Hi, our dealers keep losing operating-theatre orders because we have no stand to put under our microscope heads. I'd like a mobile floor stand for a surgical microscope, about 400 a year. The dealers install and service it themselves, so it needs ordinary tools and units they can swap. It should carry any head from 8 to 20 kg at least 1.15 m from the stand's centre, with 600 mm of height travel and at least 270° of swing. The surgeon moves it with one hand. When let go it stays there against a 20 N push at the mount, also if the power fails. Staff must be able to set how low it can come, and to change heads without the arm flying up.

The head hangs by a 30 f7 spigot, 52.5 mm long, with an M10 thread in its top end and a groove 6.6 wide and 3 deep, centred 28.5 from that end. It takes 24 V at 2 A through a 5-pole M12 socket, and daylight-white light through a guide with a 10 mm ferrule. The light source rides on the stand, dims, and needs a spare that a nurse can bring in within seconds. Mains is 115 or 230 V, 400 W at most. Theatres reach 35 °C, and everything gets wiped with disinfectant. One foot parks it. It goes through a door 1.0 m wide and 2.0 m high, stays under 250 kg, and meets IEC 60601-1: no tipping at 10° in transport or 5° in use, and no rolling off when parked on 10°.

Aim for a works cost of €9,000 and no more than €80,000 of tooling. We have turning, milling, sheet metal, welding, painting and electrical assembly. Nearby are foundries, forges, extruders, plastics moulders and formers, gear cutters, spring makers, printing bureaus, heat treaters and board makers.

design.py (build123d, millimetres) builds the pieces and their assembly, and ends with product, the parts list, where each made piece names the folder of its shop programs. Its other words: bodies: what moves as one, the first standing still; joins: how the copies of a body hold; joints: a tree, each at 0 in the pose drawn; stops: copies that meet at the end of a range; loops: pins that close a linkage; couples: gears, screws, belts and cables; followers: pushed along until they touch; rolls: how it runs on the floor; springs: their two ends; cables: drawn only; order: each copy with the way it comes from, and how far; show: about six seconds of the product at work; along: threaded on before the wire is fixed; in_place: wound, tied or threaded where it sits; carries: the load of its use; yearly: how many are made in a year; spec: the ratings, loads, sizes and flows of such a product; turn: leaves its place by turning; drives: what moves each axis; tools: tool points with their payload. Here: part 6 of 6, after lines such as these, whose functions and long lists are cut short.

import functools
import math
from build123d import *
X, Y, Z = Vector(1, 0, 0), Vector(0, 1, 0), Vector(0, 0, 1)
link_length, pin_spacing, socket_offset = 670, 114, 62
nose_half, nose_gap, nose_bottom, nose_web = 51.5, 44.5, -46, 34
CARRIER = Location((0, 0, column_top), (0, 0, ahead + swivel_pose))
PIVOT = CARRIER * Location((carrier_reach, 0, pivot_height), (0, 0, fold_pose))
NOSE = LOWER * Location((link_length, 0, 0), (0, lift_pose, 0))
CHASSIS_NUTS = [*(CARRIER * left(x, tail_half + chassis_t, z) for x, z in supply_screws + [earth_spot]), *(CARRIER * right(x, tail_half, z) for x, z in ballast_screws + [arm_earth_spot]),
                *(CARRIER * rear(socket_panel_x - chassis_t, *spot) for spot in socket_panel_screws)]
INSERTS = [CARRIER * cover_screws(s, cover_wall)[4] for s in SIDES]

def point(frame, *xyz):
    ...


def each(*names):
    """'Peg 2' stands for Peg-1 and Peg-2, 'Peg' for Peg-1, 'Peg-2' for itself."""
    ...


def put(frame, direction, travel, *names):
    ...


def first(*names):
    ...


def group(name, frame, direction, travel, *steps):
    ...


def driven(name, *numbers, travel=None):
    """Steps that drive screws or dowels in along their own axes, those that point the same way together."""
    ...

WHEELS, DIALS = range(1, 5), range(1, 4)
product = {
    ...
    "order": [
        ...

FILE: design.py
        *group("lamp module", PIVOT, -X, 230, first("Module tray"), put(PIVOT, X, 20, "Turret bush"), put(PIVOT, X, 20, "Module latch", "Module latch bolt"), put(PIVOT, Z, 30, "Igniter", "Drawer plug"), driven("Tray screw"),
               put(PIVOT, -Z, 20, "Earth stud"), put(PIVOT, Z, 20, "Earth washer-4"), put(PIVOT, Z, 20, "Earth nut"),
               group("fan", PIVOT, X, 30, first("Fan"), put(PIVOT, X, 20, "Lamp duct"), driven("Duct screw"), put(PIVOT, Z, 10, "Probe insert"), put(PIVOT, Z, 30, "Thermal cut-out")), driven("Fan screw"),
               group("bulkhead", PIVOT, [(12, 0, 0), (0, 0, 130)], 0, first("Bulkhead"), put(PIVOT, -X, 30, "Lamp contact 2"), put(PIVOT, -X, 30, "Detent", "Detent ball")), driven("Bulkhead screw"),
               group("turret", PIVOT, X, 170, first("Turret"), put(PIVOT, -X, 30, "Lamp stud 2", "Anode stud 2"), put(PIVOT, -X, 30, "Turret shaft"), driven("Turret screw", travel=50), put(PIVOT, X, 20, "Xenon lamp 2"),
                     put(PIVOT, X, 80, "Lamp nut 2", "Anode nut 2")), put(PIVOT, Z, 30, "Turret switch", "Turret switch plunger"), driven("Turret switch screw", travel=90),
               put(PIVOT, -X, 30, "Turret washer"), put(PIVOT, -X, 30, "Turret knob"), driven("Turret knob screw")),
        *group("lamp panel", PIVOT, -X, 50, first("Lamp panel"), *(put(PIVOT, X, 30, f"Potentiometer-{k}", f"Potentiometer shaft-{k}") for k in (1, 2)), put(PIVOT, -X, 30, "Potentiometer nut 2", "Hour meter")),
        *driven("Rear tie screw"), *driven("Lamp panel screw"), *put(PIVOT, -X, 30, "Lamp knob 2"), *driven("Dial screw", 4, 5),
        # The lock bracket's screws are tightened with the arm level and a setting pin, screwed into the plunger's thread, through shutter, link and block
        *put(PIVOT, Y, 20, "Shutter hub"), *put(PIVOT, Y, 20, "Shutter"), *put(PIVOT, Y, 20, "Lock bracket"), *driven("Lock bracket screw"),
        *put(PIVOT, Y, 20, "Cover pillar 2"), *put(PIVOT, -Y, 20, "Cover pillar-3", "Cover pillar-4"),
        *group("left lamp cover", PIVOT, Y, 110, first("Left lamp cover"), put(PIVOT, -Y, 30, "Cover block 2"), put(PIVOT, -Z, 20, "Lamp strap"), driven("Lamp strap screw", 1, 2)),
        *group("right lamp cover", PIVOT, -Y, 90, first("Right lamp cover"), put(PIVOT, Y, 30, "Cover block-3", "Cover block-4")),
        *driven("Lamp cover screw"), *driven("Cover block screw"), *driven("Lamp strap screw", 3, 4), *put(PIVOT, Y, 50, "Level lock", "Level lock knob"),
        *group("electronics", CARRIER, -X, 80, first("Chassis"), put(CARRIER, -Y, 20, "Board standoff 4", "Chassis grommet"), *(put(place, Z, 10, f"Chassis nut-{k}") for k, place in enumerate(CHASSIS_NUTS, 1)),
               group("control panel", CARRIER, -X, 40, first("Bezel"), *(put(place, Z, 10, f"Bezel insert-{k}") for k, place in enumerate(INSERTS, 1)), put(CARRIER, -X, 10, "Keypad film", "Legend film"),
                     group("panel board", CARRIER, X, 40, first("Panel board"), put(CARRIER, -X, 20, "Display", "Panel key 4"), *(put(CARRIER, -X, 20, f"Encoder-{k}", f"Encoder shaft-{k}") for k in DIALS)),
                     driven("Panel board screw"), put(CARRIER, -X, 20, "Panel knob 3"), driven("Dial screw", *DIALS)), driven("Bezel screw"),
               put(CARRIER, -Y, 120, "Transformer", "Power supply", "Earth washer-1"), put(CARRIER, Y, 20, "Earth washer-2"), driven("Transformer screw"), driven("Supply screw"), driven("Earth screw", 1, 2),
               group("connectors", CARRIER, X, 60, first("Connector panel"), put(CARRIER, -X, 10, "Inlet nut 2"), put(CARRIER, X, 50, "Mains inlet", "Mains switch", "Bonding pin", "Panel socket 2"), driven("Inlet screw"),
                     put(CARRIER, -X, 30, "Earth lug"), put(CARRIER, -X, 30, "Bonding nut", "Socket nut 2")), driven("Connector panel screw"),
               put(CARRIER, Y, 70, "Lamp supply", "Control board"), driven("Ballast screw"), driven("Board screw")), *driven("Chassis screw"),
        *group("left carrier cover", CARRIER, Y, 160, first("Left carrier cover"), put(CARRIER, -Z, 20, "Carrier strap"), driven("Carrier strap screw", 1, 2, 3)),
        *put(CARRIER, -Y, 140, "Right carrier cover"), *driven("Cover screw"), *driven("Rear cover screw"), *driven("Carrier strap screw", 4, 5, 6), *put(CARRIER, Y, 30, "Bumper", "Cover plug"),
        *put(CARRIER, Y, 60, "Vent strip-1"), *put(CARRIER, -Y, 60, "Vent strip-2"),
    ],
    "drives": [{"joint": "dimmer", "by": each("Dimmer servo", "Dimmer servo horn"), "rated": 0.07, "peak": 0.2, "speed": 400}],  # the arms have no motors: they are moved by hand
    "tools": [{"on": "Nose-1", "at": point(NOSE, socket_offset, 0, nose_bottom), "payload_kg": 20}],
    "carries": [{"on": ["Nose-1"], "newtons": 196}],
    "spec": {"grams": 215000, "volts": 230, "watts": 400, "mates": [["Mounting screw-1", "M10"]]},
    "show": [
        {"move": {"fold": -110, "swivel": -70}, "seconds": 1.6},
        {"move": {"fold": -200, "swivel": -110, "lift": -50}, "seconds": 1.6},
        {"move": {"fold": -130, "swivel": -170, "lift": -30}, "seconds": 1.4},
        {"move": {"fold": 0, "swivel": 0, "lift": 0}, "seconds": 2},
    ],
}
